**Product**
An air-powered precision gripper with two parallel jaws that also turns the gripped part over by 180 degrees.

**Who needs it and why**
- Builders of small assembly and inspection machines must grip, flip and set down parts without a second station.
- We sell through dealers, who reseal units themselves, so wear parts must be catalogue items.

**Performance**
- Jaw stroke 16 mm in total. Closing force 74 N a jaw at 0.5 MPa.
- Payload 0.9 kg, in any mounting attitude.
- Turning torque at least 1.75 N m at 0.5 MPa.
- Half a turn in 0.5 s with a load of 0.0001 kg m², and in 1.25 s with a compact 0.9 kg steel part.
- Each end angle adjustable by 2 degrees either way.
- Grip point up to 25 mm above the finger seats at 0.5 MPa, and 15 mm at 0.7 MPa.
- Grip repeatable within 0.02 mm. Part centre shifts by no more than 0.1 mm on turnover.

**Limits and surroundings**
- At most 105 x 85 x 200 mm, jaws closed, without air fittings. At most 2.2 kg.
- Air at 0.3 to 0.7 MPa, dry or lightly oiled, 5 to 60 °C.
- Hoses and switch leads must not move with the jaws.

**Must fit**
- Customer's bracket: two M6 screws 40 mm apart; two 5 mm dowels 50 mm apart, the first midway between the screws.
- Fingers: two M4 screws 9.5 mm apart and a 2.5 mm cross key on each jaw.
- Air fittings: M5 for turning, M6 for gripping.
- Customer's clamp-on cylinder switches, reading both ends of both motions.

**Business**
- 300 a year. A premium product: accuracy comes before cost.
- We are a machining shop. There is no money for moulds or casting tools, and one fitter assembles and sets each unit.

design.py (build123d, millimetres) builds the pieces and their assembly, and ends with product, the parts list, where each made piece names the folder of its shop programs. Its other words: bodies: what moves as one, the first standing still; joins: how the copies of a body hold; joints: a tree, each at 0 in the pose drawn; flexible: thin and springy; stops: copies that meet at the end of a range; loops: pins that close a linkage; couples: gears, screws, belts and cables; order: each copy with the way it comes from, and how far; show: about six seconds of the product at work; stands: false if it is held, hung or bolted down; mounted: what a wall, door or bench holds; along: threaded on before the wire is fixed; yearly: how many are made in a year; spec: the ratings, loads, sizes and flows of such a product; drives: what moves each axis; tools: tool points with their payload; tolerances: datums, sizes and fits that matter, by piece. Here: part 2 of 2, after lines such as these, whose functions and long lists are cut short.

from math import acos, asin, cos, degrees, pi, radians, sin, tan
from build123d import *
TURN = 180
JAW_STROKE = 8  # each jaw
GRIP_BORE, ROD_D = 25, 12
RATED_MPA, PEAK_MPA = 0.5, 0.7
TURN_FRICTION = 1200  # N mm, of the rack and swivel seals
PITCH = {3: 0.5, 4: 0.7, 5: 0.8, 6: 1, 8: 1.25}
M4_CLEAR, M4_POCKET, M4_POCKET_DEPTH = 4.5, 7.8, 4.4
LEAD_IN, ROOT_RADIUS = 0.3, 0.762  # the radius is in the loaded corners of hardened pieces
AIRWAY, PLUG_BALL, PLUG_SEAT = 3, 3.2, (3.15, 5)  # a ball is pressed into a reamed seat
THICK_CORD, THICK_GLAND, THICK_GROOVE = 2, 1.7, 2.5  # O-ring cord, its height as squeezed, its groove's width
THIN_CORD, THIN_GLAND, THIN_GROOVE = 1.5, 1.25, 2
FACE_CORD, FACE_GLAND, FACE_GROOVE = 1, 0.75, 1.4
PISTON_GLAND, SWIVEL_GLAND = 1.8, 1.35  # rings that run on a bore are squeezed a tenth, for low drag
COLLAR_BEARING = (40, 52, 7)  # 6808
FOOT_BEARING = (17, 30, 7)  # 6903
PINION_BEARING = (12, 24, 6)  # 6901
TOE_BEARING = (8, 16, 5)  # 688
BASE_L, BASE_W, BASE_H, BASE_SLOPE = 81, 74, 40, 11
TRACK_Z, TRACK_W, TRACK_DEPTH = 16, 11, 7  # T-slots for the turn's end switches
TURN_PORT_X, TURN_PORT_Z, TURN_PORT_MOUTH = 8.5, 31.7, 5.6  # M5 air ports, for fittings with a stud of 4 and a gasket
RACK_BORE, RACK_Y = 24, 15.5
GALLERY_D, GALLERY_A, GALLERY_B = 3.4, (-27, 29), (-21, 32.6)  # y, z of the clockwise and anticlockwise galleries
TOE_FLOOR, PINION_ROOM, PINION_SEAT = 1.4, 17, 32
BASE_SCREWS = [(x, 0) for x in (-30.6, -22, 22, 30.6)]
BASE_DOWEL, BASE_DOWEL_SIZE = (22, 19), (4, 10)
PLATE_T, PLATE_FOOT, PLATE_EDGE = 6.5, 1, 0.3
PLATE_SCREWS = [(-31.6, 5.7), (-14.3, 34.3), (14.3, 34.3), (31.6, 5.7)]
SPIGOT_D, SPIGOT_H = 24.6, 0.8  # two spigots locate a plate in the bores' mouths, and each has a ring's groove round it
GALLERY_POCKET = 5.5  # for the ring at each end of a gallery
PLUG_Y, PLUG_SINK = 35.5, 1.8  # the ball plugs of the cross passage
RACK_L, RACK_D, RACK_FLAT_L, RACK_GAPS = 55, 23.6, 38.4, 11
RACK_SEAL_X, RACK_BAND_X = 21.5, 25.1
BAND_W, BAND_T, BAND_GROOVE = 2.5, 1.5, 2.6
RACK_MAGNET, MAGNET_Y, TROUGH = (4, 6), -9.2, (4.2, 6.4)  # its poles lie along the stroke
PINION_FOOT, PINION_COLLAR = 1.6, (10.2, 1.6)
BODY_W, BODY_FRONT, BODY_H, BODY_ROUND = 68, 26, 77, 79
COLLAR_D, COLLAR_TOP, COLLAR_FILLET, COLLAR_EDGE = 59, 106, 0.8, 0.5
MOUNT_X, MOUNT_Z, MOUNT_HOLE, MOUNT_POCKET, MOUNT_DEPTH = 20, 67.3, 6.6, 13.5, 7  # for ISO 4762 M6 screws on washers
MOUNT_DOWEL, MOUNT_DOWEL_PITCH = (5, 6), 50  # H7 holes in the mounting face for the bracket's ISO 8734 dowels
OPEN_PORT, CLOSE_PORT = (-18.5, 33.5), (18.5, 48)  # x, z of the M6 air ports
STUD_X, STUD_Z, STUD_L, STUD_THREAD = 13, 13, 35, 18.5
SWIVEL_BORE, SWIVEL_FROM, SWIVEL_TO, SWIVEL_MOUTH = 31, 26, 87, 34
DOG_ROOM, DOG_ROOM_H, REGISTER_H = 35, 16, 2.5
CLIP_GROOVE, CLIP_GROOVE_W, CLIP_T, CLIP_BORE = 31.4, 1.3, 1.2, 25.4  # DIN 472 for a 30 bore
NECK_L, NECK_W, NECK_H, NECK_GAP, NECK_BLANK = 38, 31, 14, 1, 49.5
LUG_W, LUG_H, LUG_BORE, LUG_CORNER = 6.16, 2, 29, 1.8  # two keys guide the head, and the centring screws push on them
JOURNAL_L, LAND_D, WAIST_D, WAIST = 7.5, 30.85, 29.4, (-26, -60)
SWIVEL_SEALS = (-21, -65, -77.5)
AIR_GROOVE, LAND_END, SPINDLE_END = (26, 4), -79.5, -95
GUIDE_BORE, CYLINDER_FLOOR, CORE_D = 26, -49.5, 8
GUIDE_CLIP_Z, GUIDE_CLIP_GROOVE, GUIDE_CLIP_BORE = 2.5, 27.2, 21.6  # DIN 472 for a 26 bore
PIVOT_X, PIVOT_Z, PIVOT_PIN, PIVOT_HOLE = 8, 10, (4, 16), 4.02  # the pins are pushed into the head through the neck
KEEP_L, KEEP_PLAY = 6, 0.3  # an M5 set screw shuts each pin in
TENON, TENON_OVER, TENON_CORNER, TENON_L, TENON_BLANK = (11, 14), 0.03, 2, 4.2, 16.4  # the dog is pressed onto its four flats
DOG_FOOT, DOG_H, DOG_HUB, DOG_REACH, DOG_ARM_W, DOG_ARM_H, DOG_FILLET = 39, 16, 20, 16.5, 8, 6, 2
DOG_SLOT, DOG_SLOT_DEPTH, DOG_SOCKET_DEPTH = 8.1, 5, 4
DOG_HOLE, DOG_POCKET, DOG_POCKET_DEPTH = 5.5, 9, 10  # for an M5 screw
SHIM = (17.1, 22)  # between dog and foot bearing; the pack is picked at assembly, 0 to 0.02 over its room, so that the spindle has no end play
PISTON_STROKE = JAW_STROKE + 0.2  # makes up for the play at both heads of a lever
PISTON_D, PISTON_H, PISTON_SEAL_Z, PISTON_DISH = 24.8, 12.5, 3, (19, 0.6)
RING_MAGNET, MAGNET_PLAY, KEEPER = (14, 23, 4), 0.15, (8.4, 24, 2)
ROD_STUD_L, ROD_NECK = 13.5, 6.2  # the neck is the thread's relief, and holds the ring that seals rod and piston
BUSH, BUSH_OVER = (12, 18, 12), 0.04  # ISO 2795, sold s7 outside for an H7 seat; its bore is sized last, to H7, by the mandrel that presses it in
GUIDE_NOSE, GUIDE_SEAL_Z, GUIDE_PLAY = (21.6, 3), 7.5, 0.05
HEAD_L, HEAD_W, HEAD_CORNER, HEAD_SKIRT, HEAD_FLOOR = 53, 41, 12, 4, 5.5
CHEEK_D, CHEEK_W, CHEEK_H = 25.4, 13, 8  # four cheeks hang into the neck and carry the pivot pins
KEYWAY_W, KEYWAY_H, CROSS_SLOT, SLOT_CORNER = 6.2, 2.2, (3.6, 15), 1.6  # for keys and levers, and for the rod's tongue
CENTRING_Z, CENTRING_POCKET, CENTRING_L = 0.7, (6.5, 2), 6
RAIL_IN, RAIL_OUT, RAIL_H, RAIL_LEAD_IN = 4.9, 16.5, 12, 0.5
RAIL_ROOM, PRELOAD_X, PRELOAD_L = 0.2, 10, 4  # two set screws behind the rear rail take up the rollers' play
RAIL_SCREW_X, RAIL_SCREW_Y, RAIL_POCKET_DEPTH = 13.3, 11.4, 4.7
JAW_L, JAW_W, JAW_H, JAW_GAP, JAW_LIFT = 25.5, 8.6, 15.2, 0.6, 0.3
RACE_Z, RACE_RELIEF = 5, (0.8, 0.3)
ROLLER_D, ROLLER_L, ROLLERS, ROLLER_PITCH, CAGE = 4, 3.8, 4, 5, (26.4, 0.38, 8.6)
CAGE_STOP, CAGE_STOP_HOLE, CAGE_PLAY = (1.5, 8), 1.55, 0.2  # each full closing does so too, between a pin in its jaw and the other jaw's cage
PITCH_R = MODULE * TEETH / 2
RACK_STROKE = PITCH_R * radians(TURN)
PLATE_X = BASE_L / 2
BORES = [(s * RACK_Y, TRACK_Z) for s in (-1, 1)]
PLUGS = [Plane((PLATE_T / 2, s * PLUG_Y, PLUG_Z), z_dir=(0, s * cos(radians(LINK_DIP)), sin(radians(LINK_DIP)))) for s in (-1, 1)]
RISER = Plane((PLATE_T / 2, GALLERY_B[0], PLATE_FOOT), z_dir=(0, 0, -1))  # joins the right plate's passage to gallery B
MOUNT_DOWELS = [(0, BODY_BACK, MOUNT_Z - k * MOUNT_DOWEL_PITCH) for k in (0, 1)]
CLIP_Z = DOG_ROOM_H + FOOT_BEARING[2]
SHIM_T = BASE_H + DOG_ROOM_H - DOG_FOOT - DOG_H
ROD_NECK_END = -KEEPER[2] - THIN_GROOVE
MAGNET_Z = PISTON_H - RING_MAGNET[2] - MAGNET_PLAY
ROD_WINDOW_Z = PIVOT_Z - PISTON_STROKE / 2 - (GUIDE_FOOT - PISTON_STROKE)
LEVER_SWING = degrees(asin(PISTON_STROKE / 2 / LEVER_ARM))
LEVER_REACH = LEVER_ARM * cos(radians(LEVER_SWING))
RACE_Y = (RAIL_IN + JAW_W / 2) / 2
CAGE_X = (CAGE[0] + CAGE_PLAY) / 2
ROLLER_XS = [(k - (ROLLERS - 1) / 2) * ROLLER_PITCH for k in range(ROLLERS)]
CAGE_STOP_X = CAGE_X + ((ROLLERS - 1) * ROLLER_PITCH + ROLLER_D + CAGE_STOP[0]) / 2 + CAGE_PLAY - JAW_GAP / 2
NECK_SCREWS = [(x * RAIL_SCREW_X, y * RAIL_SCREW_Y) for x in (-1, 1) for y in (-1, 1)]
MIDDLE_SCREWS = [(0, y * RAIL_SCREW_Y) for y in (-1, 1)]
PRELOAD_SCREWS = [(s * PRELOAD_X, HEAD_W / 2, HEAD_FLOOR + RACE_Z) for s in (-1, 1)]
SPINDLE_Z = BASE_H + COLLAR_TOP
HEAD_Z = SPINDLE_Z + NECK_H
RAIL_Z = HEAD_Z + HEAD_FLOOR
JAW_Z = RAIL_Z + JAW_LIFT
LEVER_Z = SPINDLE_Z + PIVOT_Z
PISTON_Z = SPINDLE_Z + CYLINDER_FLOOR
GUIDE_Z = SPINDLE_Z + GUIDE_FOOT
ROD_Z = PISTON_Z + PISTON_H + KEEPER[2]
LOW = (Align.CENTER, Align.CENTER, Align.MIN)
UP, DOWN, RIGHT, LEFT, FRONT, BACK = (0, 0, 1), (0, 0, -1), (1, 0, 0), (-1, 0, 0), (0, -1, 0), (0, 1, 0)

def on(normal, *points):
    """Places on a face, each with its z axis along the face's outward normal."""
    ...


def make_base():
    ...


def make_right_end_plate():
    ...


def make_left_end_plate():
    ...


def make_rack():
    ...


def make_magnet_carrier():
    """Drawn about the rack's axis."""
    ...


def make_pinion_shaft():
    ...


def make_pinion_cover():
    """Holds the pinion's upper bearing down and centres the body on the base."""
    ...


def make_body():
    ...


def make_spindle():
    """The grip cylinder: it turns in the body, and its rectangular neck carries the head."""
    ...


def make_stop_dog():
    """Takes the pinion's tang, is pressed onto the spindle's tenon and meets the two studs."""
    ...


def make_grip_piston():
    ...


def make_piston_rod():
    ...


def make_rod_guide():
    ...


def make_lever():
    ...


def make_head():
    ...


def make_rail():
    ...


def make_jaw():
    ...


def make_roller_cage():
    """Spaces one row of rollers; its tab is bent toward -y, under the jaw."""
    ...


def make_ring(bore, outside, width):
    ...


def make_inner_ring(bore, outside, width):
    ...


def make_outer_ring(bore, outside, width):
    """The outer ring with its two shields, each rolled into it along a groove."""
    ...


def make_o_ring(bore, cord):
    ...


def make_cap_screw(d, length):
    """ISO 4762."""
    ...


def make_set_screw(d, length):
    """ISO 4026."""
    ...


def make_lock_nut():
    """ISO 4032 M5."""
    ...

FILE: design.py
def make_pin(d, length):
    with BuildPart() as pin:
        Cylinder(d / 2, length, align=LOW)
        chamfer(pin.edges().filter_by(GeomType.CIRCLE), d / 10)
    return pin.part


def make_magnet():
    with BuildPart() as magnet:
        Cylinder(RACK_MAGNET[0] / 2, RACK_MAGNET[1], align=LOW)
        chamfer(magnet.edges().filter_by(GeomType.CIRCLE), 0.2)
    return magnet.part


def make_plug_ball():
    with BuildPart() as ball:
        Sphere(PLUG_BALL / 2)
    return ball.part


def make_split_ring(bore, outside, width, gap):
    with BuildPart() as ring:
        add(make_ring(bore, outside, width))
        Box(gap, outside, width, align=(Align.CENTER, Align.MIN, Align.MIN), mode=Mode.SUBTRACT)
    return ring.part


def make_roller():
    with BuildPart() as roller:
        Cylinder(ROLLER_D / 2, ROLLER_L)
    return roller.part


HALF_TURN = Rot(0, 0, 180)
SIDES = (Location(), HALF_TURN)
FRONT_RACK = Pos(-RACK_STROKE / 2, -RACK_Y, TRACK_Z)
RIGHT_LEVER = Pos(PIVOT_X, 0, LEVER_Z) * Rot(90, 0, 0) * Rot(0, 0, LEVER_SWING)

if __name__ == "__main__":
    base, body, spindle, head = make_base(), make_body(), make_spindle(), make_head()
    rack, carrier, lever, rail, jaw = make_rack(), make_magnet_carrier(), make_lever(), make_rail(), make_jaw()
    short_screw, rail_screw, base_screw, centring_screw = (make_cap_screw(*size) for size in ((4, 12), (4, 20), (4, 45), (3, CENTRING_L)))
    stud, keep_screw, preload_screw = make_set_screw(5, STUD_L), make_set_screw(5, KEEP_L), make_set_screw(3, PRELOAD_L)
    nut, ball, magnet, cage, roller = make_lock_nut(), make_plug_ball(), make_magnet(), make_roller_cage(), make_roller()
    pivot_pin, cage_stop = make_pin(*PIVOT_PIN), make_pin(*CAGE_STOP)
    rack_seal, swivel_seal = make_o_ring(20, THICK_CORD), make_o_ring(28.5, THIN_CORD)
    plate_seal, gallery_seal = make_o_ring(25.5, FACE_CORD), make_o_ring(3.5, FACE_CORD)
    band = make_split_ring(RACK_BORE - 2 * BAND_T, RACK_BORE - 0.04, BAND_W, 1)
    racks = [side * FRONT_RACK for side in SIDES]
    rows = [side * Pos(CAGE_X, 0, RAIL_Z + RACE_Z) * row * Pos(0, RACE_Y, 0) for side in SIDES for row in SIDES]
    rail_screw_z = RAIL_Z + RAIL_H - RAIL_POCKET_DEPTH
    plate_screw_x, plate_seal_x = PLATE_X + PLATE_T - M4_POCKET_DEPTH, PLATE_X + FACE_GLAND / 2
    assembly = Compound(children=[
        Location() * base,  # Base-1
        Pos(PLATE_X, 0, 0) * make_right_end_plate(),  # Right end plate-1
        Pos(-PLATE_X, 0, 0) * make_left_end_plate(),  # Left end plate-1
        *[Pos(s * plate_seal_x, y, z) * Rot(0, 90, 0) * plate_seal for s in (1, -1) for y, z in BORES],  # Plate seal
        *[Pos(s * plate_seal_x, y, z) * Rot(0, 90, 0) * gallery_seal for s in (1, -1) for y, z in (GALLERY_A, GALLERY_B)],  # Gallery seal
        *[place * short_screw for normal in (RIGHT, LEFT) for place in on(normal, *[(normal[0] * plate_screw_x, y, z) for y, z in PLATE_SCREWS])],  # End plate screw
        *[side * Pos(PLATE_X, 0, 0) * plug.offset(-PLUG_SINK).location * ball for side in SIDES for plug in PLUGS],  # Plug ball
        *[Pos(s * (BODY_W - PLUG_BALL - 0.2) / 2, 0, BASE_H + z) * ball for s, (_, z) in ((1, CLOSE_PORT), (-1, OPEN_PORT))],  # Plug ball
        *[Pos(PLATE_X, 0, 0) * plug.offset(-PLUG_SINK).location * ball for plug in [RISER]],  # Plug ball
        *[place * rack for place in racks],  # Rack piston
        *[place * Pos(s * RACK_SEAL_X, 0, 0) * Rot(0, 90, 0) * rack_seal for place in racks for s in (1, -1)],  # Rack seal
        *[place * Pos(s * RACK_BAND_X - BAND_W / 2, 0, 0) * Rot(0, 90, 0) * band for place in racks for s in (1, -1)],  # Wear band
        *[place * carrier for place in racks],  # Magnet carrier
        *[place * Pos(-RACK_MAGNET[1] / 2, MAGNET_Y, 0) * Rot(0, 90, 0) * magnet for place in racks],  # Rack magnet
        Pos(0, 0, PINION_FOOT) * make_pinion_shaft(),  # Pinion shaft-1
        Pos(0, 0, TOE_FLOOR) * make_inner_ring(*TOE_BEARING),  # Lower pinion bearing inner ring-1
        Pos(0, 0, TOE_FLOOR) * make_outer_ring(*TOE_BEARING),  # Lower pinion bearing outer ring-1
        Pos(0, 0, PINION_SEAT) * make_inner_ring(*PINION_BEARING),  # Upper pinion bearing inner ring-1
        Pos(0, 0, PINION_SEAT) * make_outer_ring(*PINION_BEARING),  # Upper pinion bearing outer ring-1
        Pos(0, 0, BASE_H) * make_pinion_cover(),  # Pinion cover-1
        Pos(*BASE_DOWEL, BASE_H - BASE_DOWEL_SIZE[1] / 2) * make_pin(*BASE_DOWEL_SIZE),  # Base dowel-1
        *[place * base_screw for place in on(DOWN, *[(x, y, M4_POCKET_DEPTH) for x, y in BASE_SCREWS])],  # Base screw
        Pos(0, 0, BASE_H) * body,  # Body-1
        *[Pos(s * STUD_X, -DOG_ARM_W / 2 - STUD_L, BASE_H + STUD_Z) * Rot(90, 0, 0) * stud for s in (1, -1)],  # Stop stud
        *[Pos(s * STUD_X, -BODY_FRONT, BASE_H + STUD_Z) * Rot(90, 0, 0) * Rot(0, 0, turn) * nut for s, turn in ((1, 0), (-1, 15))],  # Lock nut
        Pos(0, 0, BASE_H + CLIP_Z) * make_split_ring(CLIP_BORE, CLIP_GROOVE, CLIP_T, 5),  # Retaining ring-1
        Pos(0, 0, BASE_H + DOG_ROOM_H) * make_inner_ring(*FOOT_BEARING),  # Foot bearing inner ring-1
        Pos(0, 0, BASE_H + DOG_ROOM_H) * make_outer_ring(*FOOT_BEARING),  # Foot bearing outer ring-1
        Pos(0, 0, SPINDLE_Z - COLLAR_BEARING[2]) * make_inner_ring(*COLLAR_BEARING),  # Collar bearing inner ring-1
        Pos(0, 0, SPINDLE_Z - COLLAR_BEARING[2]) * make_outer_ring(*COLLAR_BEARING),  # Collar bearing outer ring-1
        Pos(0, 0, SPINDLE_Z) * spindle,  # Spindle-1
        *[Pos(0, 0, SPINDLE_Z + z) * swivel_seal for z in SWIVEL_SEALS],  # Swivel seal
        Pos(0, 0, DOG_FOOT) * make_stop_dog(),  # Stop dog-1
        Pos(0, 0, DOG_FOOT + DOG_H) * make_ring(*SHIM, SHIM_T),  # Shim pack-1
        Pos(0, 0, DOG_FOOT + DOG_POCKET_DEPTH) * Rot(180, 0, 0) * make_cap_screw(5, 12),  # Dog screw with thread lock-1
        Pos(0, 0, PISTON_Z) * make_grip_piston(),  # Grip piston-1
        Pos(0, 0, PISTON_Z + PISTON_SEAL_Z) * make_o_ring(21, THICK_CORD),  # Piston seal-1
        Pos(0, 0, PISTON_Z + PISTON_H - THIN_GROOVE / 2) * make_o_ring(6, THIN_CORD),  # Rod neck seal-1
        Pos(0, 0, PISTON_Z + MAGNET_Z) * make_ring(*RING_MAGNET),  # Ring magnet-1
        Pos(0, 0, PISTON_Z + PISTON_H) * make_ring(*KEEPER),  # Magnet keeper-1
        Pos(0, 0, ROD_Z) * make_piston_rod(),  # Piston rod-1
        Pos(0, 0, GUIDE_Z) * make_rod_guide(),  # Rod guide-1
        Pos(0, 0, GUIDE_Z) * make_ring(BUSH[0], BUSH[1] + BUSH_OVER, BUSH[2]),  # Rod bush-1
        Pos(0, 0, GUIDE_Z + BUSH[2] + THICK_GROOVE / 2) * make_o_ring(11.5, THICK_CORD),  # Rod seal-1
        Pos(0, 0, GUIDE_Z + GUIDE_SEAL_Z) * make_o_ring(21.5, THICK_CORD),  # Guide seal-1
        Pos(0, 0, SPINDLE_Z + GUIDE_CLIP_Z) * make_split_ring(GUIDE_CLIP_BORE, GUIDE_CLIP_GROOVE, CLIP_T, 5),  # Guide retaining ring-1
        *[side * RIGHT_LEVER * lever for side in SIDES],  # Lever
        *[Pos(s * PIVOT_X, PIVOT_PIN[1] / 2, LEVER_Z) * Rot(90, 0, 0) * pivot_pin for s in (1, -1)],  # Pivot pin
        *[Pos(s * PIVOT_X, -PIVOT_PIN[1] / 2 - KEEP_PLAY - KEEP_L, LEVER_Z) * Rot(90, 0, 0) * keep_screw for s in (1, -1)],  # Pivot screw with thread lock
        Pos(0, 0, HEAD_Z) * head,  # Head-1
        *[side * Pos(NECK_L / 2 + CENTRING_L, 0, HEAD_Z + CENTRING_Z) * Rot(0, 90, 0) * centring_screw for side in SIDES],  # Centring screw
        *[Pos(0, 0, HEAD_Z) * place * preload_screw for place in on(BACK, *PRELOAD_SCREWS)],  # Preload screw with thread lock
        *[side * Pos(0, 0, RAIL_Z) * rail for side in SIDES],  # Rail
        *[side * Pos(JAW_GAP / 2 + CAGE_STOP_X, CAGE_STOP[1] / 2, RAIL_Z + RACE_Z) * Rot(90, 0, 0) * cage_stop for side in SIDES],  # Cage stop pin
        *[place * cage for place in rows],  # Roller cage
        *[place * Pos(x, 0, 0) * Rot(45 if k % 2 else -45, 0, 0) * roller for place in rows for k, x in enumerate(ROLLER_XS)],  # Cross roller
        *[side * Pos(JAW_GAP / 2, 0, JAW_Z) * jaw for side in SIDES],  # Jaw
        *[Pos(x, y, rail_screw_z) * short_screw for x, y in MIDDLE_SCREWS],  # Short rail screw
        *[Pos(x, y, rail_screw_z) * rail_screw for x, y in NECK_SCREWS],  # Long rail screw
    ])


def copies(name, *numbers):
    return [f"{name}-{n}" for n in numbers]


def put(names, way, travel):
    return {"put": [names] if isinstance(names, str) else names, "from": way, "travel": travel}


def sprung(*names):
    return {"put": list(names), "in_place": "opened"}  # seals and bands are stretched into their grooves; the retaining ring is squeezed instead


def rings(bearing):
    return [f"{bearing} bearing {ring} ring-1" for ring in ("inner", "outer")]


def thread(d, start, way, length, male=False):
    return {"male": male, "d": d, "pitch": PITCH[d], "from": list(start), "to": list(Vector(start) + Vector(way) * length)}


def made(folder, material, finish, threads=()):
    return {"folder": folder, "material": material, "finish": finish, **({"threads": list(threads)} if threads else {})}


def bearing(name, bought, grams):
    return {f"{name} bearing {ring} ring": {"bought": bought, "finish": "steel", **({"material": "bearing steel 100Cr6", "grams": g} if g else {})} for ring, g in zip(("inner", "outer"), grams)}


def hard_pin(d, length):
    return {"bought": f"hardened dowel pin ISO 8734 {d} x {length}", "material": "bearing steel 100Cr6", "finish": "steel", "grams": round(pi / 4 * d**2 * length * 0.00785, 1)}


def seal(size):
    return {"bought": f"ORING {size}", "material": "rubber NBR", "finish": "black rubber"}


ALUMINIUM, ANODISED, GROUND = "aluminium 6061-T6", "anodised aluminium", "steel"
RACK_RATIO = RACK_STROKE / TURN
CAGES = {1: ("right", "rear"), 2: ("right", "front"), 3: ("left", "front"), 4: ("left", "rear")}


def rollers(cage):
    return copies("Cross roller", *range(ROLLERS * (cage - 1) + 1, ROLLERS * cage + 1))


def rack_thrust(mpa):
    """What both rack pistons together give at the pinion's pitch circle, less the seals' friction."""
    return round(2 * pi / 4 * RACK_BORE**2 * mpa - TURN_FRICTION / PITCH_R)


def grip_pull(mpa):
    """The grip piston's force from its rod side, which closes the jaws."""
    return round(pi / 4 * (GRIP_BORE**2 - ROD_D**2) * mpa)


def fit(d, z, size, ra=0.8):
    """The tolerance of a round face about the turning axis."""
    return {"at": [0, d / 2, z], "size": size, "position": 0.03, "ra": ra}


def level(x, y, z, place=0.05):
    """The tolerance of a flat face."""
    return {"at": [x, y, z], "place": place}


def flanks(width, z):
    """Both sides of the keys, or of their keyway."""
    return [level(LUG_BORE / 2 + 1, s * width / 2, z, 0.015) for s in (-1, 1)]


def flats(over, z):
    """The four sides of the tenon, or of its socket."""
    return [level(x * (TENON[0] + over) / 2, y * (TENON[1] + over) / 2, z, 0.015) for x, y in ((1, 0), (-1, 0), (0, 1), (0, -1))]


def plate_tolerances(end):
    floors = [(RACK_Y, TRACK_Z + (SPIGOT_D + FACE_GROOVE) / 2), (-RACK_Y, TRACK_Z + (SPIGOT_D + FACE_GROOVE) / 2), *[(y, z + GALLERY_POCKET / 2 - 0.5) for y, z in (GALLERY_A, GALLERY_B)]]
    return {"general": "ISO 2768-mK", "datums": [[0, 0, BASE_H - 5], *[[-end * LEAD_IN, y, z + SPIGOT_D / 2] for y, z in BORES]],
            "features": [*[{"at": [-end * LEAD_IN, y, z + SPIGOT_D / 2], "size": "h9", "position": 0.04} for y, z in BORES], *[level(end * FACE_GLAND, y, z, 0.03) for y, z in floors]]}


# Air, 0.3 to 0.7 MPa, from two 5/2 valves of the host machine; no cable or hose turns with the head.
#   right M5 port > gallery B > front bore's left end and rear bore's right end: turns the head anticlockwise
#   left M5 port > gallery A > front bore's right end and rear bore's left end: turns it back
#   lower M6 port > spindle's air groove and core > under the grip piston: opens the jaws
#   upper M6 port > spindle's waist > rod side of the grip piston: closes them
# The user's magnetic switches sit in the body's channel and the base's T-slots; none is fitted.
product = {
    "name": "Pneumatic precision rotary gripper",
    "yearly": 300,
    "pieces": {
        "Base": made("base", ALUMINIUM, ANODISED),
        "Right end plate": made("right_end_plate", ALUMINIUM, ANODISED),
        "Left end plate": made("left_end_plate", ALUMINIUM, ANODISED),
        "Rack piston": made("rack", "stainless steel 420", "stainless steel"),
        "Magnet carrier": made("magnet_carrier", "PA12", "dark grey plastic"),
        "Pinion shaft": made("pinion_shaft", "case-hardening steel 16MnCr5", GROUND),
        "Pinion cover": made("pinion_cover", ALUMINIUM, "aluminium"),
        "Body": made("body", ALUMINIUM, ANODISED, [thread(5, (s * STUD_X, -BODY_FRONT, STUD_Z), BACK, STUD_THREAD) for s in (-1, 1)]),
        "Spindle": made("spindle", "aluminium 7075-T6", ANODISED, [thread(5, (s * PIVOT_X, -NECK_W / 2, PIVOT_Z), BACK, NECK_W / 2 - PIVOT_PIN[1] / 2) for s in (-1, 1)]),
        "Stop dog": made("stop_dog", "case-hardening steel 16MnCr5", GROUND),
        "Grip piston": made("grip_piston", ALUMINIUM, "aluminium", [thread(8, (0, 0, PISTON_DISH[1]), UP, PISTON_H - THIN_GROOVE - PISTON_DISH[1])]),
        "Piston rod": made("piston_rod", "stainless steel 420", "stainless steel", [thread(8, (0, 0, -ROD_STUD_L), UP, ROD_STUD_L + ROD_NECK_END, male=True)]),
        "Rod guide": made("rod_guide", ALUMINIUM, "aluminium"),
        "Lever": made("lever", "alloy steel 42CrMo4", GROUND),
        "Head": made("head", "aluminium 7075-T6", ANODISED, [thread(3, at, FRONT, HEAD_W / 2 - RAIL_OUT - RAIL_ROOM) for at in PRELOAD_SCREWS]),
        "Rail": made("rail", "tool steel O1", GROUND),
        "Jaw": made("jaw", "case-hardening steel 16MnCr5", GROUND),
        "Roller cage": made("roller_cage", "stainless steel 304", "stainless steel"),
        **bearing("Collar", "ball bearing 6808-ZZ, 40 x 52 x 7", (11, 22)),
        **bearing("Foot", "BEARING 6903", (0, 0)),
        **bearing("Upper pinion", "BEARING 6901", (0, 0)),
        **bearing("Lower pinion", "BEARING 688", (0, 0)),
        "Retaining ring": {"bought": "internal retaining ring DIN 472 30 x 1.2", "material": "spring steel", "finish": "blackened steel", "grams": 2, "flexible": True},
        "Guide retaining ring": {"bought": "internal retaining ring DIN 472 26 x 1.2", "material": "spring steel", "finish": "blackened steel", "grams": 1.6, "flexible": True},
        "Shim pack": {"bought": "shim rings 17 x 22, stacked to 0.8 to 1.7 in steps of 0.02", "material": "spring steel", "finish": "steel", "grams": 1.2},
        "Rod bush": {"bought": "sintered bronze bush ISO 2795 12 x 18 x 12", "material": "sintered bronze", "finish": "bronze", "grams": 11},
        "Cross roller": {"bought": "hardened cylindrical roller 4 x 3.8, for crossed roller ways", "material": "bearing steel 100Cr6", "finish": "steel", "grams": 0.37},
        "Wear band": {"bought": "split PTFE wear band 24 x 21 x 2.5", "material": "PTFE", "finish": "dark grey plastic", "grams": 0.6, "flexible": True},
        "Rack magnet": {"bought": "MAGNET 4x6"},
        "Ring magnet": {"bought": "bonded neodymium ring magnet 23 x 14 x 4", "material": "neodymium", "finish": "dark grey plastic", "grams": 6.3},
        "Magnet keeper": {"bought": "large washer ISO 7093 M8, A2", "material": "stainless steel 304", "finish": "stainless steel", "grams": 6.3},
        "Rack seal": seal("20x2"),
        "Plate seal": seal("25.5x1"),
        "Gallery seal": seal("3.5x1"),
        "Swivel seal": seal("28.5x1.5"),
        "Piston seal": seal("21x2"),
        "Guide seal": seal("21.5x2"),
        "Rod seal": seal("11.5x2"),
        "Rod neck seal": seal("6x1.5"),
        "Plug ball": {"bought": "BALL 3.2"},
        "Base dowel": {"bought": "ISO2338 4x10"},
        "Pivot pin": hard_pin(*PIVOT_PIN),
        "Cage stop pin": {"bought": "ISO2338 1.5x8"},
        "End plate screw": {"bought": "ISO4762 M4x12", "finish": "stainless steel"},
        "Base screw": {"bought": "ISO4762 M4x45", "finish": "stainless steel"},
        "Dog screw with thread lock": {"bought": "ISO4762 M5x12", "finish": "stainless steel"},
        "Short rail screw": {"bought": "ISO4762 M4x12", "finish": "stainless steel"},
        "Long rail screw": {"bought": "ISO4762 M4x20", "finish": "stainless steel"},
        "Centring screw": {"bought": "ISO4762 M3x6", "finish": "stainless steel"},
        "Preload screw with thread lock": {"bought": "ISO4026 M3x4", "finish": "stainless steel"},
        "Pivot screw with thread lock": {"bought": "ISO4026 M5x6", "finish": "stainless steel"},
        "Stop stud": {"bought": "ISO4026 M5x35", "finish": "zinc steel"},
        "Lock nut": {"bought": "ISO4032 M5", "finish": "zinc steel"},
    },
    "bodies": {
        "frame": ["Base-1", "Body-1"],
        "spindle": ["Spindle-1", "Pinion shaft-1", "Stop dog-1", "Shim pack-1", "Dog screw with thread lock-1", "Rod guide-1", "Rod bush-1", "Rod seal-1", "Guide seal-1", "Guide retaining ring-1", "Head-1",
                    *[rings(name)[0] for name in ("Collar", "Foot", "Upper pinion", "Lower pinion")], *copies("Swivel seal", 1, 2, 3), *copies("Pivot pin", 1, 2), *copies("Pivot screw with thread lock", 1, 2),
                    *copies("Centring screw", 1, 2), *copies("Rail", 1, 2), *copies("Short rail screw", 1, 2), *copies("Long rail screw", 1, 2, 3, 4), *copies("Preload screw with thread lock", 1, 2)],
        "front rack": ["Rack piston-1", "Magnet carrier-1", "Rack magnet-1", *copies("Rack seal", 1, 2), *copies("Wear band", 1, 2)],
        "rear rack": ["Rack piston-2", "Magnet carrier-2", "Rack magnet-2", *copies("Rack seal", 3, 4), *copies("Wear band", 3, 4)],
        "piston": ["Grip piston-1", "Piston seal-1", "Rod neck seal-1", "Ring magnet-1", "Magnet keeper-1", "Piston rod-1"],
        "right lever": ["Lever-1"],
        "left lever": ["Lever-2"],
        "right jaw": ["Jaw-1", "Cage stop pin-1"],
        "left jaw": ["Jaw-2", "Cage stop pin-2"],
        **{f"{side} {row} cage": [f"Roller cage-{n}", *rollers(n)] for n, (side, row) in CAGES.items()},
    },
    "joins": [
        *[[f"Plug ball-{n}", piece, "press"] for n, piece in enumerate([*copies("Right end plate", 1, 1), *copies("Left end plate", 1, 1), "Body-1", "Body-1", "Right end plate-1"], 1)],
        *[[f"Magnet carrier-{n}", f"Rack piston-{n}", "glue"] for n in (1, 2)],
        *[[f"Rack magnet-{n}", f"Magnet carrier-{n}", "glue"] for n in (1, 2)],
        *[[f"Cage stop pin-{n}", f"Jaw-{n}", "glue"] for n in (1, 2)],  # retaining compound
        ["Base dowel-1", "Base-1", "press"],
        ["Stop dog-1", "Spindle-1", "press"],
        ["Rod bush-1", "Rod guide-1", "press"],
        [rings("Collar")[0], "Spindle-1", "press"],
        [rings("Upper pinion")[0], "Pinion shaft-1", "press"],
        [rings("Lower pinion")[0], "Pinion shaft-1", "press"],
    ],
    "joints": [
        {"name": "turn", "type": "hinge", "on": "frame", "moves": "spindle", "at": [0, 0, SPINDLE_Z], "axis": UP, "range": [0, TURN]},  # the studs trim each end by 3 degrees either way
        {"name": "front rack", "type": "slide", "on": "frame", "moves": "front rack", "at": [0, -RACK_Y, TRACK_Z], "axis": RIGHT, "range": [0, RACK_STROKE]},
        {"name": "rear rack", "type": "slide", "on": "frame", "moves": "rear rack", "at": [0, RACK_Y, TRACK_Z], "axis": LEFT, "range": [0, RACK_STROKE]},
        {"name": "grip", "type": "slide", "on": "spindle", "moves": "piston", "at": [0, 0, ROD_Z], "axis": UP, "range": [0, PISTON_STROKE]},
        *[joint for name, s in (("right", 1), ("left", -1)) for joint in (
            {"name": f"{name} lever", "type": "hinge", "on": "spindle", "moves": f"{name} lever", "at": [s * PIVOT_X, 0, LEVER_Z], "axis": [0, s, 0], "range": [0, 2 * LEVER_SWING]},
            {"name": f"{name} jaw", "type": "slide", "on": "spindle", "moves": f"{name} jaw", "at": [s * CAGE_X, 0, RAIL_Z + RACE_Z], "axis": [s, 0, 0], "range": [0, PISTON_STROKE]},
            *[{"name": f"{name} {row} cage", "type": "slide", "on": "spindle", "moves": f"{name} {row} cage", "at": [s * CAGE_X, y, RAIL_Z + RACE_Z], "axis": [s, 0, 0], "range": [0, PISTON_STROKE / 2]}
              for row, y in (("front", -RACE_Y), ("rear", RACE_Y))])],
    ],
    "stops": [
        {"joint": "turn", "at": 0, "between": ["Stop dog-1", "Stop stud-1"]},
        {"joint": "turn", "at": TURN, "between": ["Stop dog-1", "Stop stud-2"]},
        {"joint": "grip", "at": 0, "between": ["Grip piston-1", "Spindle-1"]},
        {"joint": "grip", "at": PISTON_STROKE, "between": ["Magnet keeper-1", "Rod guide-1"]},
    ],
    "loops": [loop for name, s in (("right", 1), ("left", -1)) for loop in (
        {"between": ["piston", f"{name} lever"], "type": "slot", "at": [s * (PIVOT_X - LEVER_REACH), 0, ROD_Z + ROD_WINDOW_Z], "axis": BACK, "along": RIGHT},
        {"between": [f"{name} jaw", f"{name} lever"], "type": "slot", "at": [s * (PIVOT_X - PISTON_STROKE / 2), 0, LEVER_Z + LEVER_REACH], "axis": BACK, "along": UP})],
    "couples": [
        {"follows": "turn", "drive": "front rack", "ratio": 1 / RACK_RATIO, "between": ["Pinion shaft-1", "Rack piston-1"]},
        {"follows": "rear rack", "drive": "turn", "ratio": RACK_RATIO, "between": ["Rack piston-2", "Pinion shaft-1"]},
        *[{"follows": f"{side} {row} cage", "drive": f"{side} jaw", "ratio": 0.5, "between": [rollers(n)[0], f"Jaw-{(n + 1) // 2}"], "friction": True}
          for n, (side, row) in CAGES.items()],  # the preloaded rollers roll between jaw and rail
    ],
    "drives": [
        {"joint": "front rack", "by": ["Base-1", "Rack piston-1"], "rated": rack_thrust(RATED_MPA), "peak": rack_thrust(PEAK_MPA), "speed": 44},
        {"joint": "grip", "by": ["Spindle-1", "Grip piston-1"], "rated": grip_pull(RATED_MPA), "peak": grip_pull(PEAK_MPA), "speed": 100},
    ],
    "tools": [{"on": "Jaw-1", "at": [JAW_GAP / 2, 0, JAW_Z + JAW_H], "payload_kg": 0.9}],
    "order": [
        {"group": "grip cartridge", "steps": [
            {"put": ["Rod guide-1"]},
            put("Rod seal-1", DOWN, 20),
            put("Rod bush-1", DOWN, 15),
            sprung("Guide seal-1"),
            put("Piston rod-1", UP, 65),
            put("Magnet keeper-1", DOWN, 15),
            sprung("Rod neck seal-1"),
            {"group": "piston", "steps": [{"put": ["Grip piston-1"]}, sprung("Piston seal-1"), put("Ring magnet-1", UP, 6)]},
            put("@piston", DOWN, 15),  # screwed on with thread lock
            *[{"put": [f"Lever-{n}"], "path": [[s * 2.5, 0, 0], [s * 6, 0, 15]]} for n, s in ((1, 1), (2, -1))]]},
        {"group": "spindle", "steps": [
            {"put": ["Spindle-1"]},
            put(rings("Collar"), DOWN, 100),
            sprung(*copies("Swivel seal", 1, 2, 3)),
            put("@grip cartridge", UP, 70),
            sprung("Guide retaining ring-1"),  # it rides in on the guide, squeezed by its eyes beside the levers
            put("Head-1", UP, 20),
            put("Centring screw-1", RIGHT, 12),
            put("Centring screw-2", LEFT, 12),
            put(copies("Pivot pin", 1, 2), FRONT, 30),
            put(copies("Pivot screw with thread lock", 1, 2), FRONT, 15)]},
        {"group": "rotary drive", "steps": [
            {"put": ["Base-1"]},
            put("Base dowel-1", UP, 8),
            put(rings("Lower pinion"), UP, 45),
            *[step for n, way, out in ((1, LEFT, FRONT), (2, RIGHT, BACK)) for step in (
                {"group": f"rack {n}", "steps": [{"put": [f"Rack piston-{n}"]}, put(f"Magnet carrier-{n}", out, 8), put(f"Rack magnet-{n}", out, 6),
                                                 sprung(*copies("Rack seal", 2 * n - 1, 2 * n)), sprung(*copies("Wear band", 2 * n - 1, 2 * n))]},
                put(f"@rack {n}", way, 65))],
            {"group": "pinion", "steps": [{"put": ["Pinion shaft-1"]}, put(rings("Upper pinion"), UP, 15)]},
            put("@pinion", UP, 45),
            put("Pinion cover-1", UP, 10),
            *[step for name, n, s in (("Right", 1, 1), ("Left", 2, -1)) for step in (
                {"group": f"plate {n}", "steps": [
                    {"put": [f"{name} end plate-1"]},
                    *[put(f"Plug ball-{2 * n - 1 + k}", (0, s * plug.z_dir.Y, plug.z_dir.Z), 8) for k, plug in enumerate(PLUGS)],
                    *([put("Plug ball-7", DOWN, 8)] if s == 1 else []),
                    put([*copies("Plate seal", 2 * n - 1, 2 * n), *copies("Gallery seal", 2 * n - 1, 2 * n)], (-s, 0, 0), 5)]},  # in grease
                put(f"@plate {n}", (s, 0, 0), 10),
                put(copies("End plate screw", *range(4 * n - 3, 4 * n + 1)), (s, 0, 0), 20))]]},
        {"put": ["Body-1"]},
        put("Plug ball-5", RIGHT, 6),
        put("Plug ball-6", LEFT, 6),
        sprung("Retaining ring-1"),
        put("@spindle", UP, 110),
        put(rings("Foot"), DOWN, 30),
        put("Shim pack-1", DOWN, 20),  # picked by gauging the tenon's end from the inner ring, and the depth of the dog's socket
        put("Stop dog-1", DOWN, 20),
        put("Dog screw with thread lock-1", DOWN, 25),
        put(copies("Stop stud", 1, 2), FRONT, 40),  # the dog lies against one while the tang goes in
        put(copies("Lock nut", 1, 2), FRONT, 20),
        *[step for n in (1, 2) for step in ({"group": f"jaw {n}", "steps": [{"put": [f"Jaw-{n}"]}, put(f"Cage stop pin-{n}", FRONT, 10)]}, put(f"@jaw {n}", UP, 20))],
        *[{"put": names, "path": [[0, out if row == "rear" else -out, 0], [0, 0, 20]]} for n, (_, row) in CAGES.items()
          for names, out in (([f"Roller cage-{n}"], 1.5), (rollers(n), 5))],  # the tab goes under the jaw, and the rollers are laid into its vee in grease
        put("Rail-1", RIGHT, 60),
        put("Rail-2", RIGHT, 60),
        put(copies("Preload screw with thread lock", 1, 2), BACK, 8),
        put(copies("Short rail screw", 1, 2), UP, 25),  # they keep the rollers' preload while the head is centred
        put(copies("Long rail screw", 1, 2, 3, 4), UP, 30),
        put("@rotary drive", DOWN, 15),
        put(copies("Base screw", 1, 2, 3, 4), DOWN, 55),
    ],
    "show": [
        {"move": {"grip": PISTON_STROKE}, "seconds": 0.7},
        {"move": {"grip": 0}, "seconds": 0.7},
        {"move": {"front rack": RACK_STROKE}, "seconds": 1.5},
        {"move": {"grip": PISTON_STROKE}, "seconds": 0.7},
        {"move": {"front rack": 0}, "seconds": 1.5},
        {"move": {"grip": 0}, "seconds": 0.7},
    ],
    "stands": False,
    "mounted": ["Body-1"],
    "tolerances": {
        "Body": {"general": "ISO 2768-mK", "datums": [[0, 25, 0], [0, COLLAR_BEARING[1] / 2, COLLAR_TOP - 3], [*BASE_DOWEL, 2]],
                 "features": [fit(COLLAR_BEARING[1], COLLAR_TOP - 3, "H7"), fit(FOOT_BEARING[1], DOG_ROOM_H + 3, "H7"), fit(SWIVEL_BORE, MOUNT_Z, "H7", 0.4),
                              level(0, COLLAR_BEARING[1] / 2 - 1, COLLAR_TOP - COLLAR_BEARING[2]), level(0, CLIP_GROOVE / 2 - 0.3, CLIP_Z + CLIP_T),
                              *[{"at": [x, y - 3, z], "d": MOUNT_DOWEL[0], "size": "H7", "position": 0.04} for x, y, z in MOUNT_DOWELS]]},

        "Spindle": {"general": "ISO 2768-mK", "datums": [[NECK_L / 2 - 3, NECK_W / 2 - 2, 0], [0, COLLAR_BEARING[0] / 2, -3], [LUG_BORE / 2 + 1, LUG_W / 2, NECK_H + 1]],
                    "features": [fit(COLLAR_BEARING[0], -3, "js6"), fit(FOOT_BEARING[0], SPINDLE_END + 8, "h6"), fit(GRIP_BORE, CYLINDER_FLOOR + 6, "H7", 0.4),
                                 *[fit(LAND_D, z + THIN_GROOVE * 0.7, "h8") for z in SWIVEL_SEALS], *[fit(SWIVEL_BORE - 2 * SWIVEL_GLAND, z, "h8") for z in SWIVEL_SEALS],
                                 level(0, TENON[1] / 2 - 2, SPINDLE_END), level(0, GUIDE_CLIP_GROOVE / 2 - 0.3, GUIDE_CLIP_Z + CLIP_T),
                                 *flanks(LUG_W, NECK_H + 1), *flats(TENON_OVER, SPINDLE_END + 2)]},
        "Head": {"general": "ISO 2768-mK", "datums": [[0, RAIL_OUT - 1, 0], [0, -RAIL_OUT, HEAD_FLOOR + RACE_Z], [PIVOT_X, CHEEK_W / 2 - 1, PIVOT_Z - NECK_H]], "features": flanks(KEYWAY_W, 1)},
        "Stop dog": {"general": "ISO 2768-mK", "datums": [[0, TENON[1] / 2 - 2, DOG_H - DOG_SOCKET_DEPTH], [0, DOG_HUB / 2, DOG_POCKET_DEPTH - 2]],
                     "features": [level(0, DOG_HUB / 2 - 1, DOG_H), level(0, DOG_HUB / 2 - 1, 0, 0.1), *flats(0, DOG_H - 2)]},
        "Base": {"general": "ISO 2768-mK", "datums": [[0, 25, BASE_H], [0, PINION_BEARING[1] / 2, BASE_H - 3], [*BASE_DOWEL, BASE_H - 2]],
                 "features": [fit(PINION_BEARING[1], BASE_H - 3, "H7"), fit(TOE_BEARING[1], TOE_FLOOR + 2, "H7"),
                              *[{"at": [RACK_L / 2, y, z + RACK_BORE / 2], "size": "H8", "position": 0.05, "ra": 0.4} for y, z in BORES]]},
        "Rack piston": {"general": "ISO 2768-mK", "datums": [[RACK_L / 2, 0, 0], [RACK_BAND_X, 0, RACK_BORE / 2 - BAND_T]],
                        "features": [{"at": [s * x, 0, RACK_BORE / 2 - depth], "size": "h8", "ra": 0.8} for s in (-1, 1) for x, depth in ((RACK_SEAL_X, PISTON_GLAND), (RACK_BAND_X, BAND_T))]},
        "Grip piston": {"general": "ISO 2768-mK", "datums": [[0, PISTON_D / 2 - 1.5, 0], [0, PISTON_D / 2, MAGNET_Z - 2]],
                        "features": [fit(PISTON_D, MAGNET_Z - 2, "h9"), fit(GRIP_BORE - 2 * PISTON_GLAND, PISTON_SEAL_Z, "h8")]},
        "Rod guide": {"general": "ISO 2768-mK", "datums": [[0, (GRIP_BORE - GUIDE_PLAY) / 2, BUSH[2]]], "features": [fit(BUSH[1], BUSH[2] / 2, "H7", 1.6)]},
        "Right end plate": plate_tolerances(1),
        "Left end plate": plate_tolerances(-1),
    },
    "spec": {
        "grams": 1900,
        "size": [94, 76, 181],
        "mates": [["Base-1", "M5"], ["Body-1", "M6"], ["Body-1", f"holes {2 * MOUNT_X}"], ["Jaw-1", "M4"], ["Jaw-2", "M4"]],
        "loads": [{"in": piece, "bar": 10 * PEAK_MPA} for piece in ("Base-1", "Spindle-1")],
        "work": [{"drive": "grip", "by": "fluid", "out": "right jaw", "travel": JAW_STROKE, "newtons": 74, "rated": grip_pull(RATED_MPA)}],
        "celsius": [5, 60],
        "flows": [
            {"of": "air", "bar": 10 * PEAK_MPA, "in": [OPEN_PORT[0], 2 - BODY_FRONT, BASE_H + OPEN_PORT[1]], "out": [0, 0, PISTON_Z - 1], "bore": 2},
            {"of": "air", "bar": 10 * PEAK_MPA, "in": [CLOSE_PORT[0], 2 - BODY_FRONT, BASE_H + CLOSE_PORT[1]], "out": [0, -ROD_D / 2 - 3, GUIDE_Z - 3], "bore": 0.5},  # through a ring gap of 0.8
            {"of": "air", "bar": 10 * PEAK_MPA, "in": [TURN_PORT_X, 2 - BASE_W / 2, TURN_PORT_Z], "out": [RACK_L / 2 + RACK_STROKE / 2 + 0.6, RACK_Y, TRACK_Z], "bore": 1},
            {"of": "air", "bar": 10 * PEAK_MPA, "in": [-TURN_PORT_X, 2 - BASE_W / 2, TURN_PORT_Z], "out": [5 - BASE_L / 2, RACK_Y, TRACK_Z], "bore": 1.5},
            {"of": "air", "bar": 10 * PEAK_MPA, "in": [TURN_PORT_X, 2 - BASE_W / 2, TURN_PORT_Z], "out": [-RACK_L / 2 - RACK_STROKE / 2 - 0.6, -RACK_Y, TRACK_Z], "bore": 1},
            {"of": "air", "bar": 10 * PEAK_MPA, "in": [-TURN_PORT_X, 2 - BASE_W / 2, TURN_PORT_Z], "out": [BASE_L / 2 - 5, -RACK_Y, TRACK_Z], "bore": 1.5},
        ],
    },
}
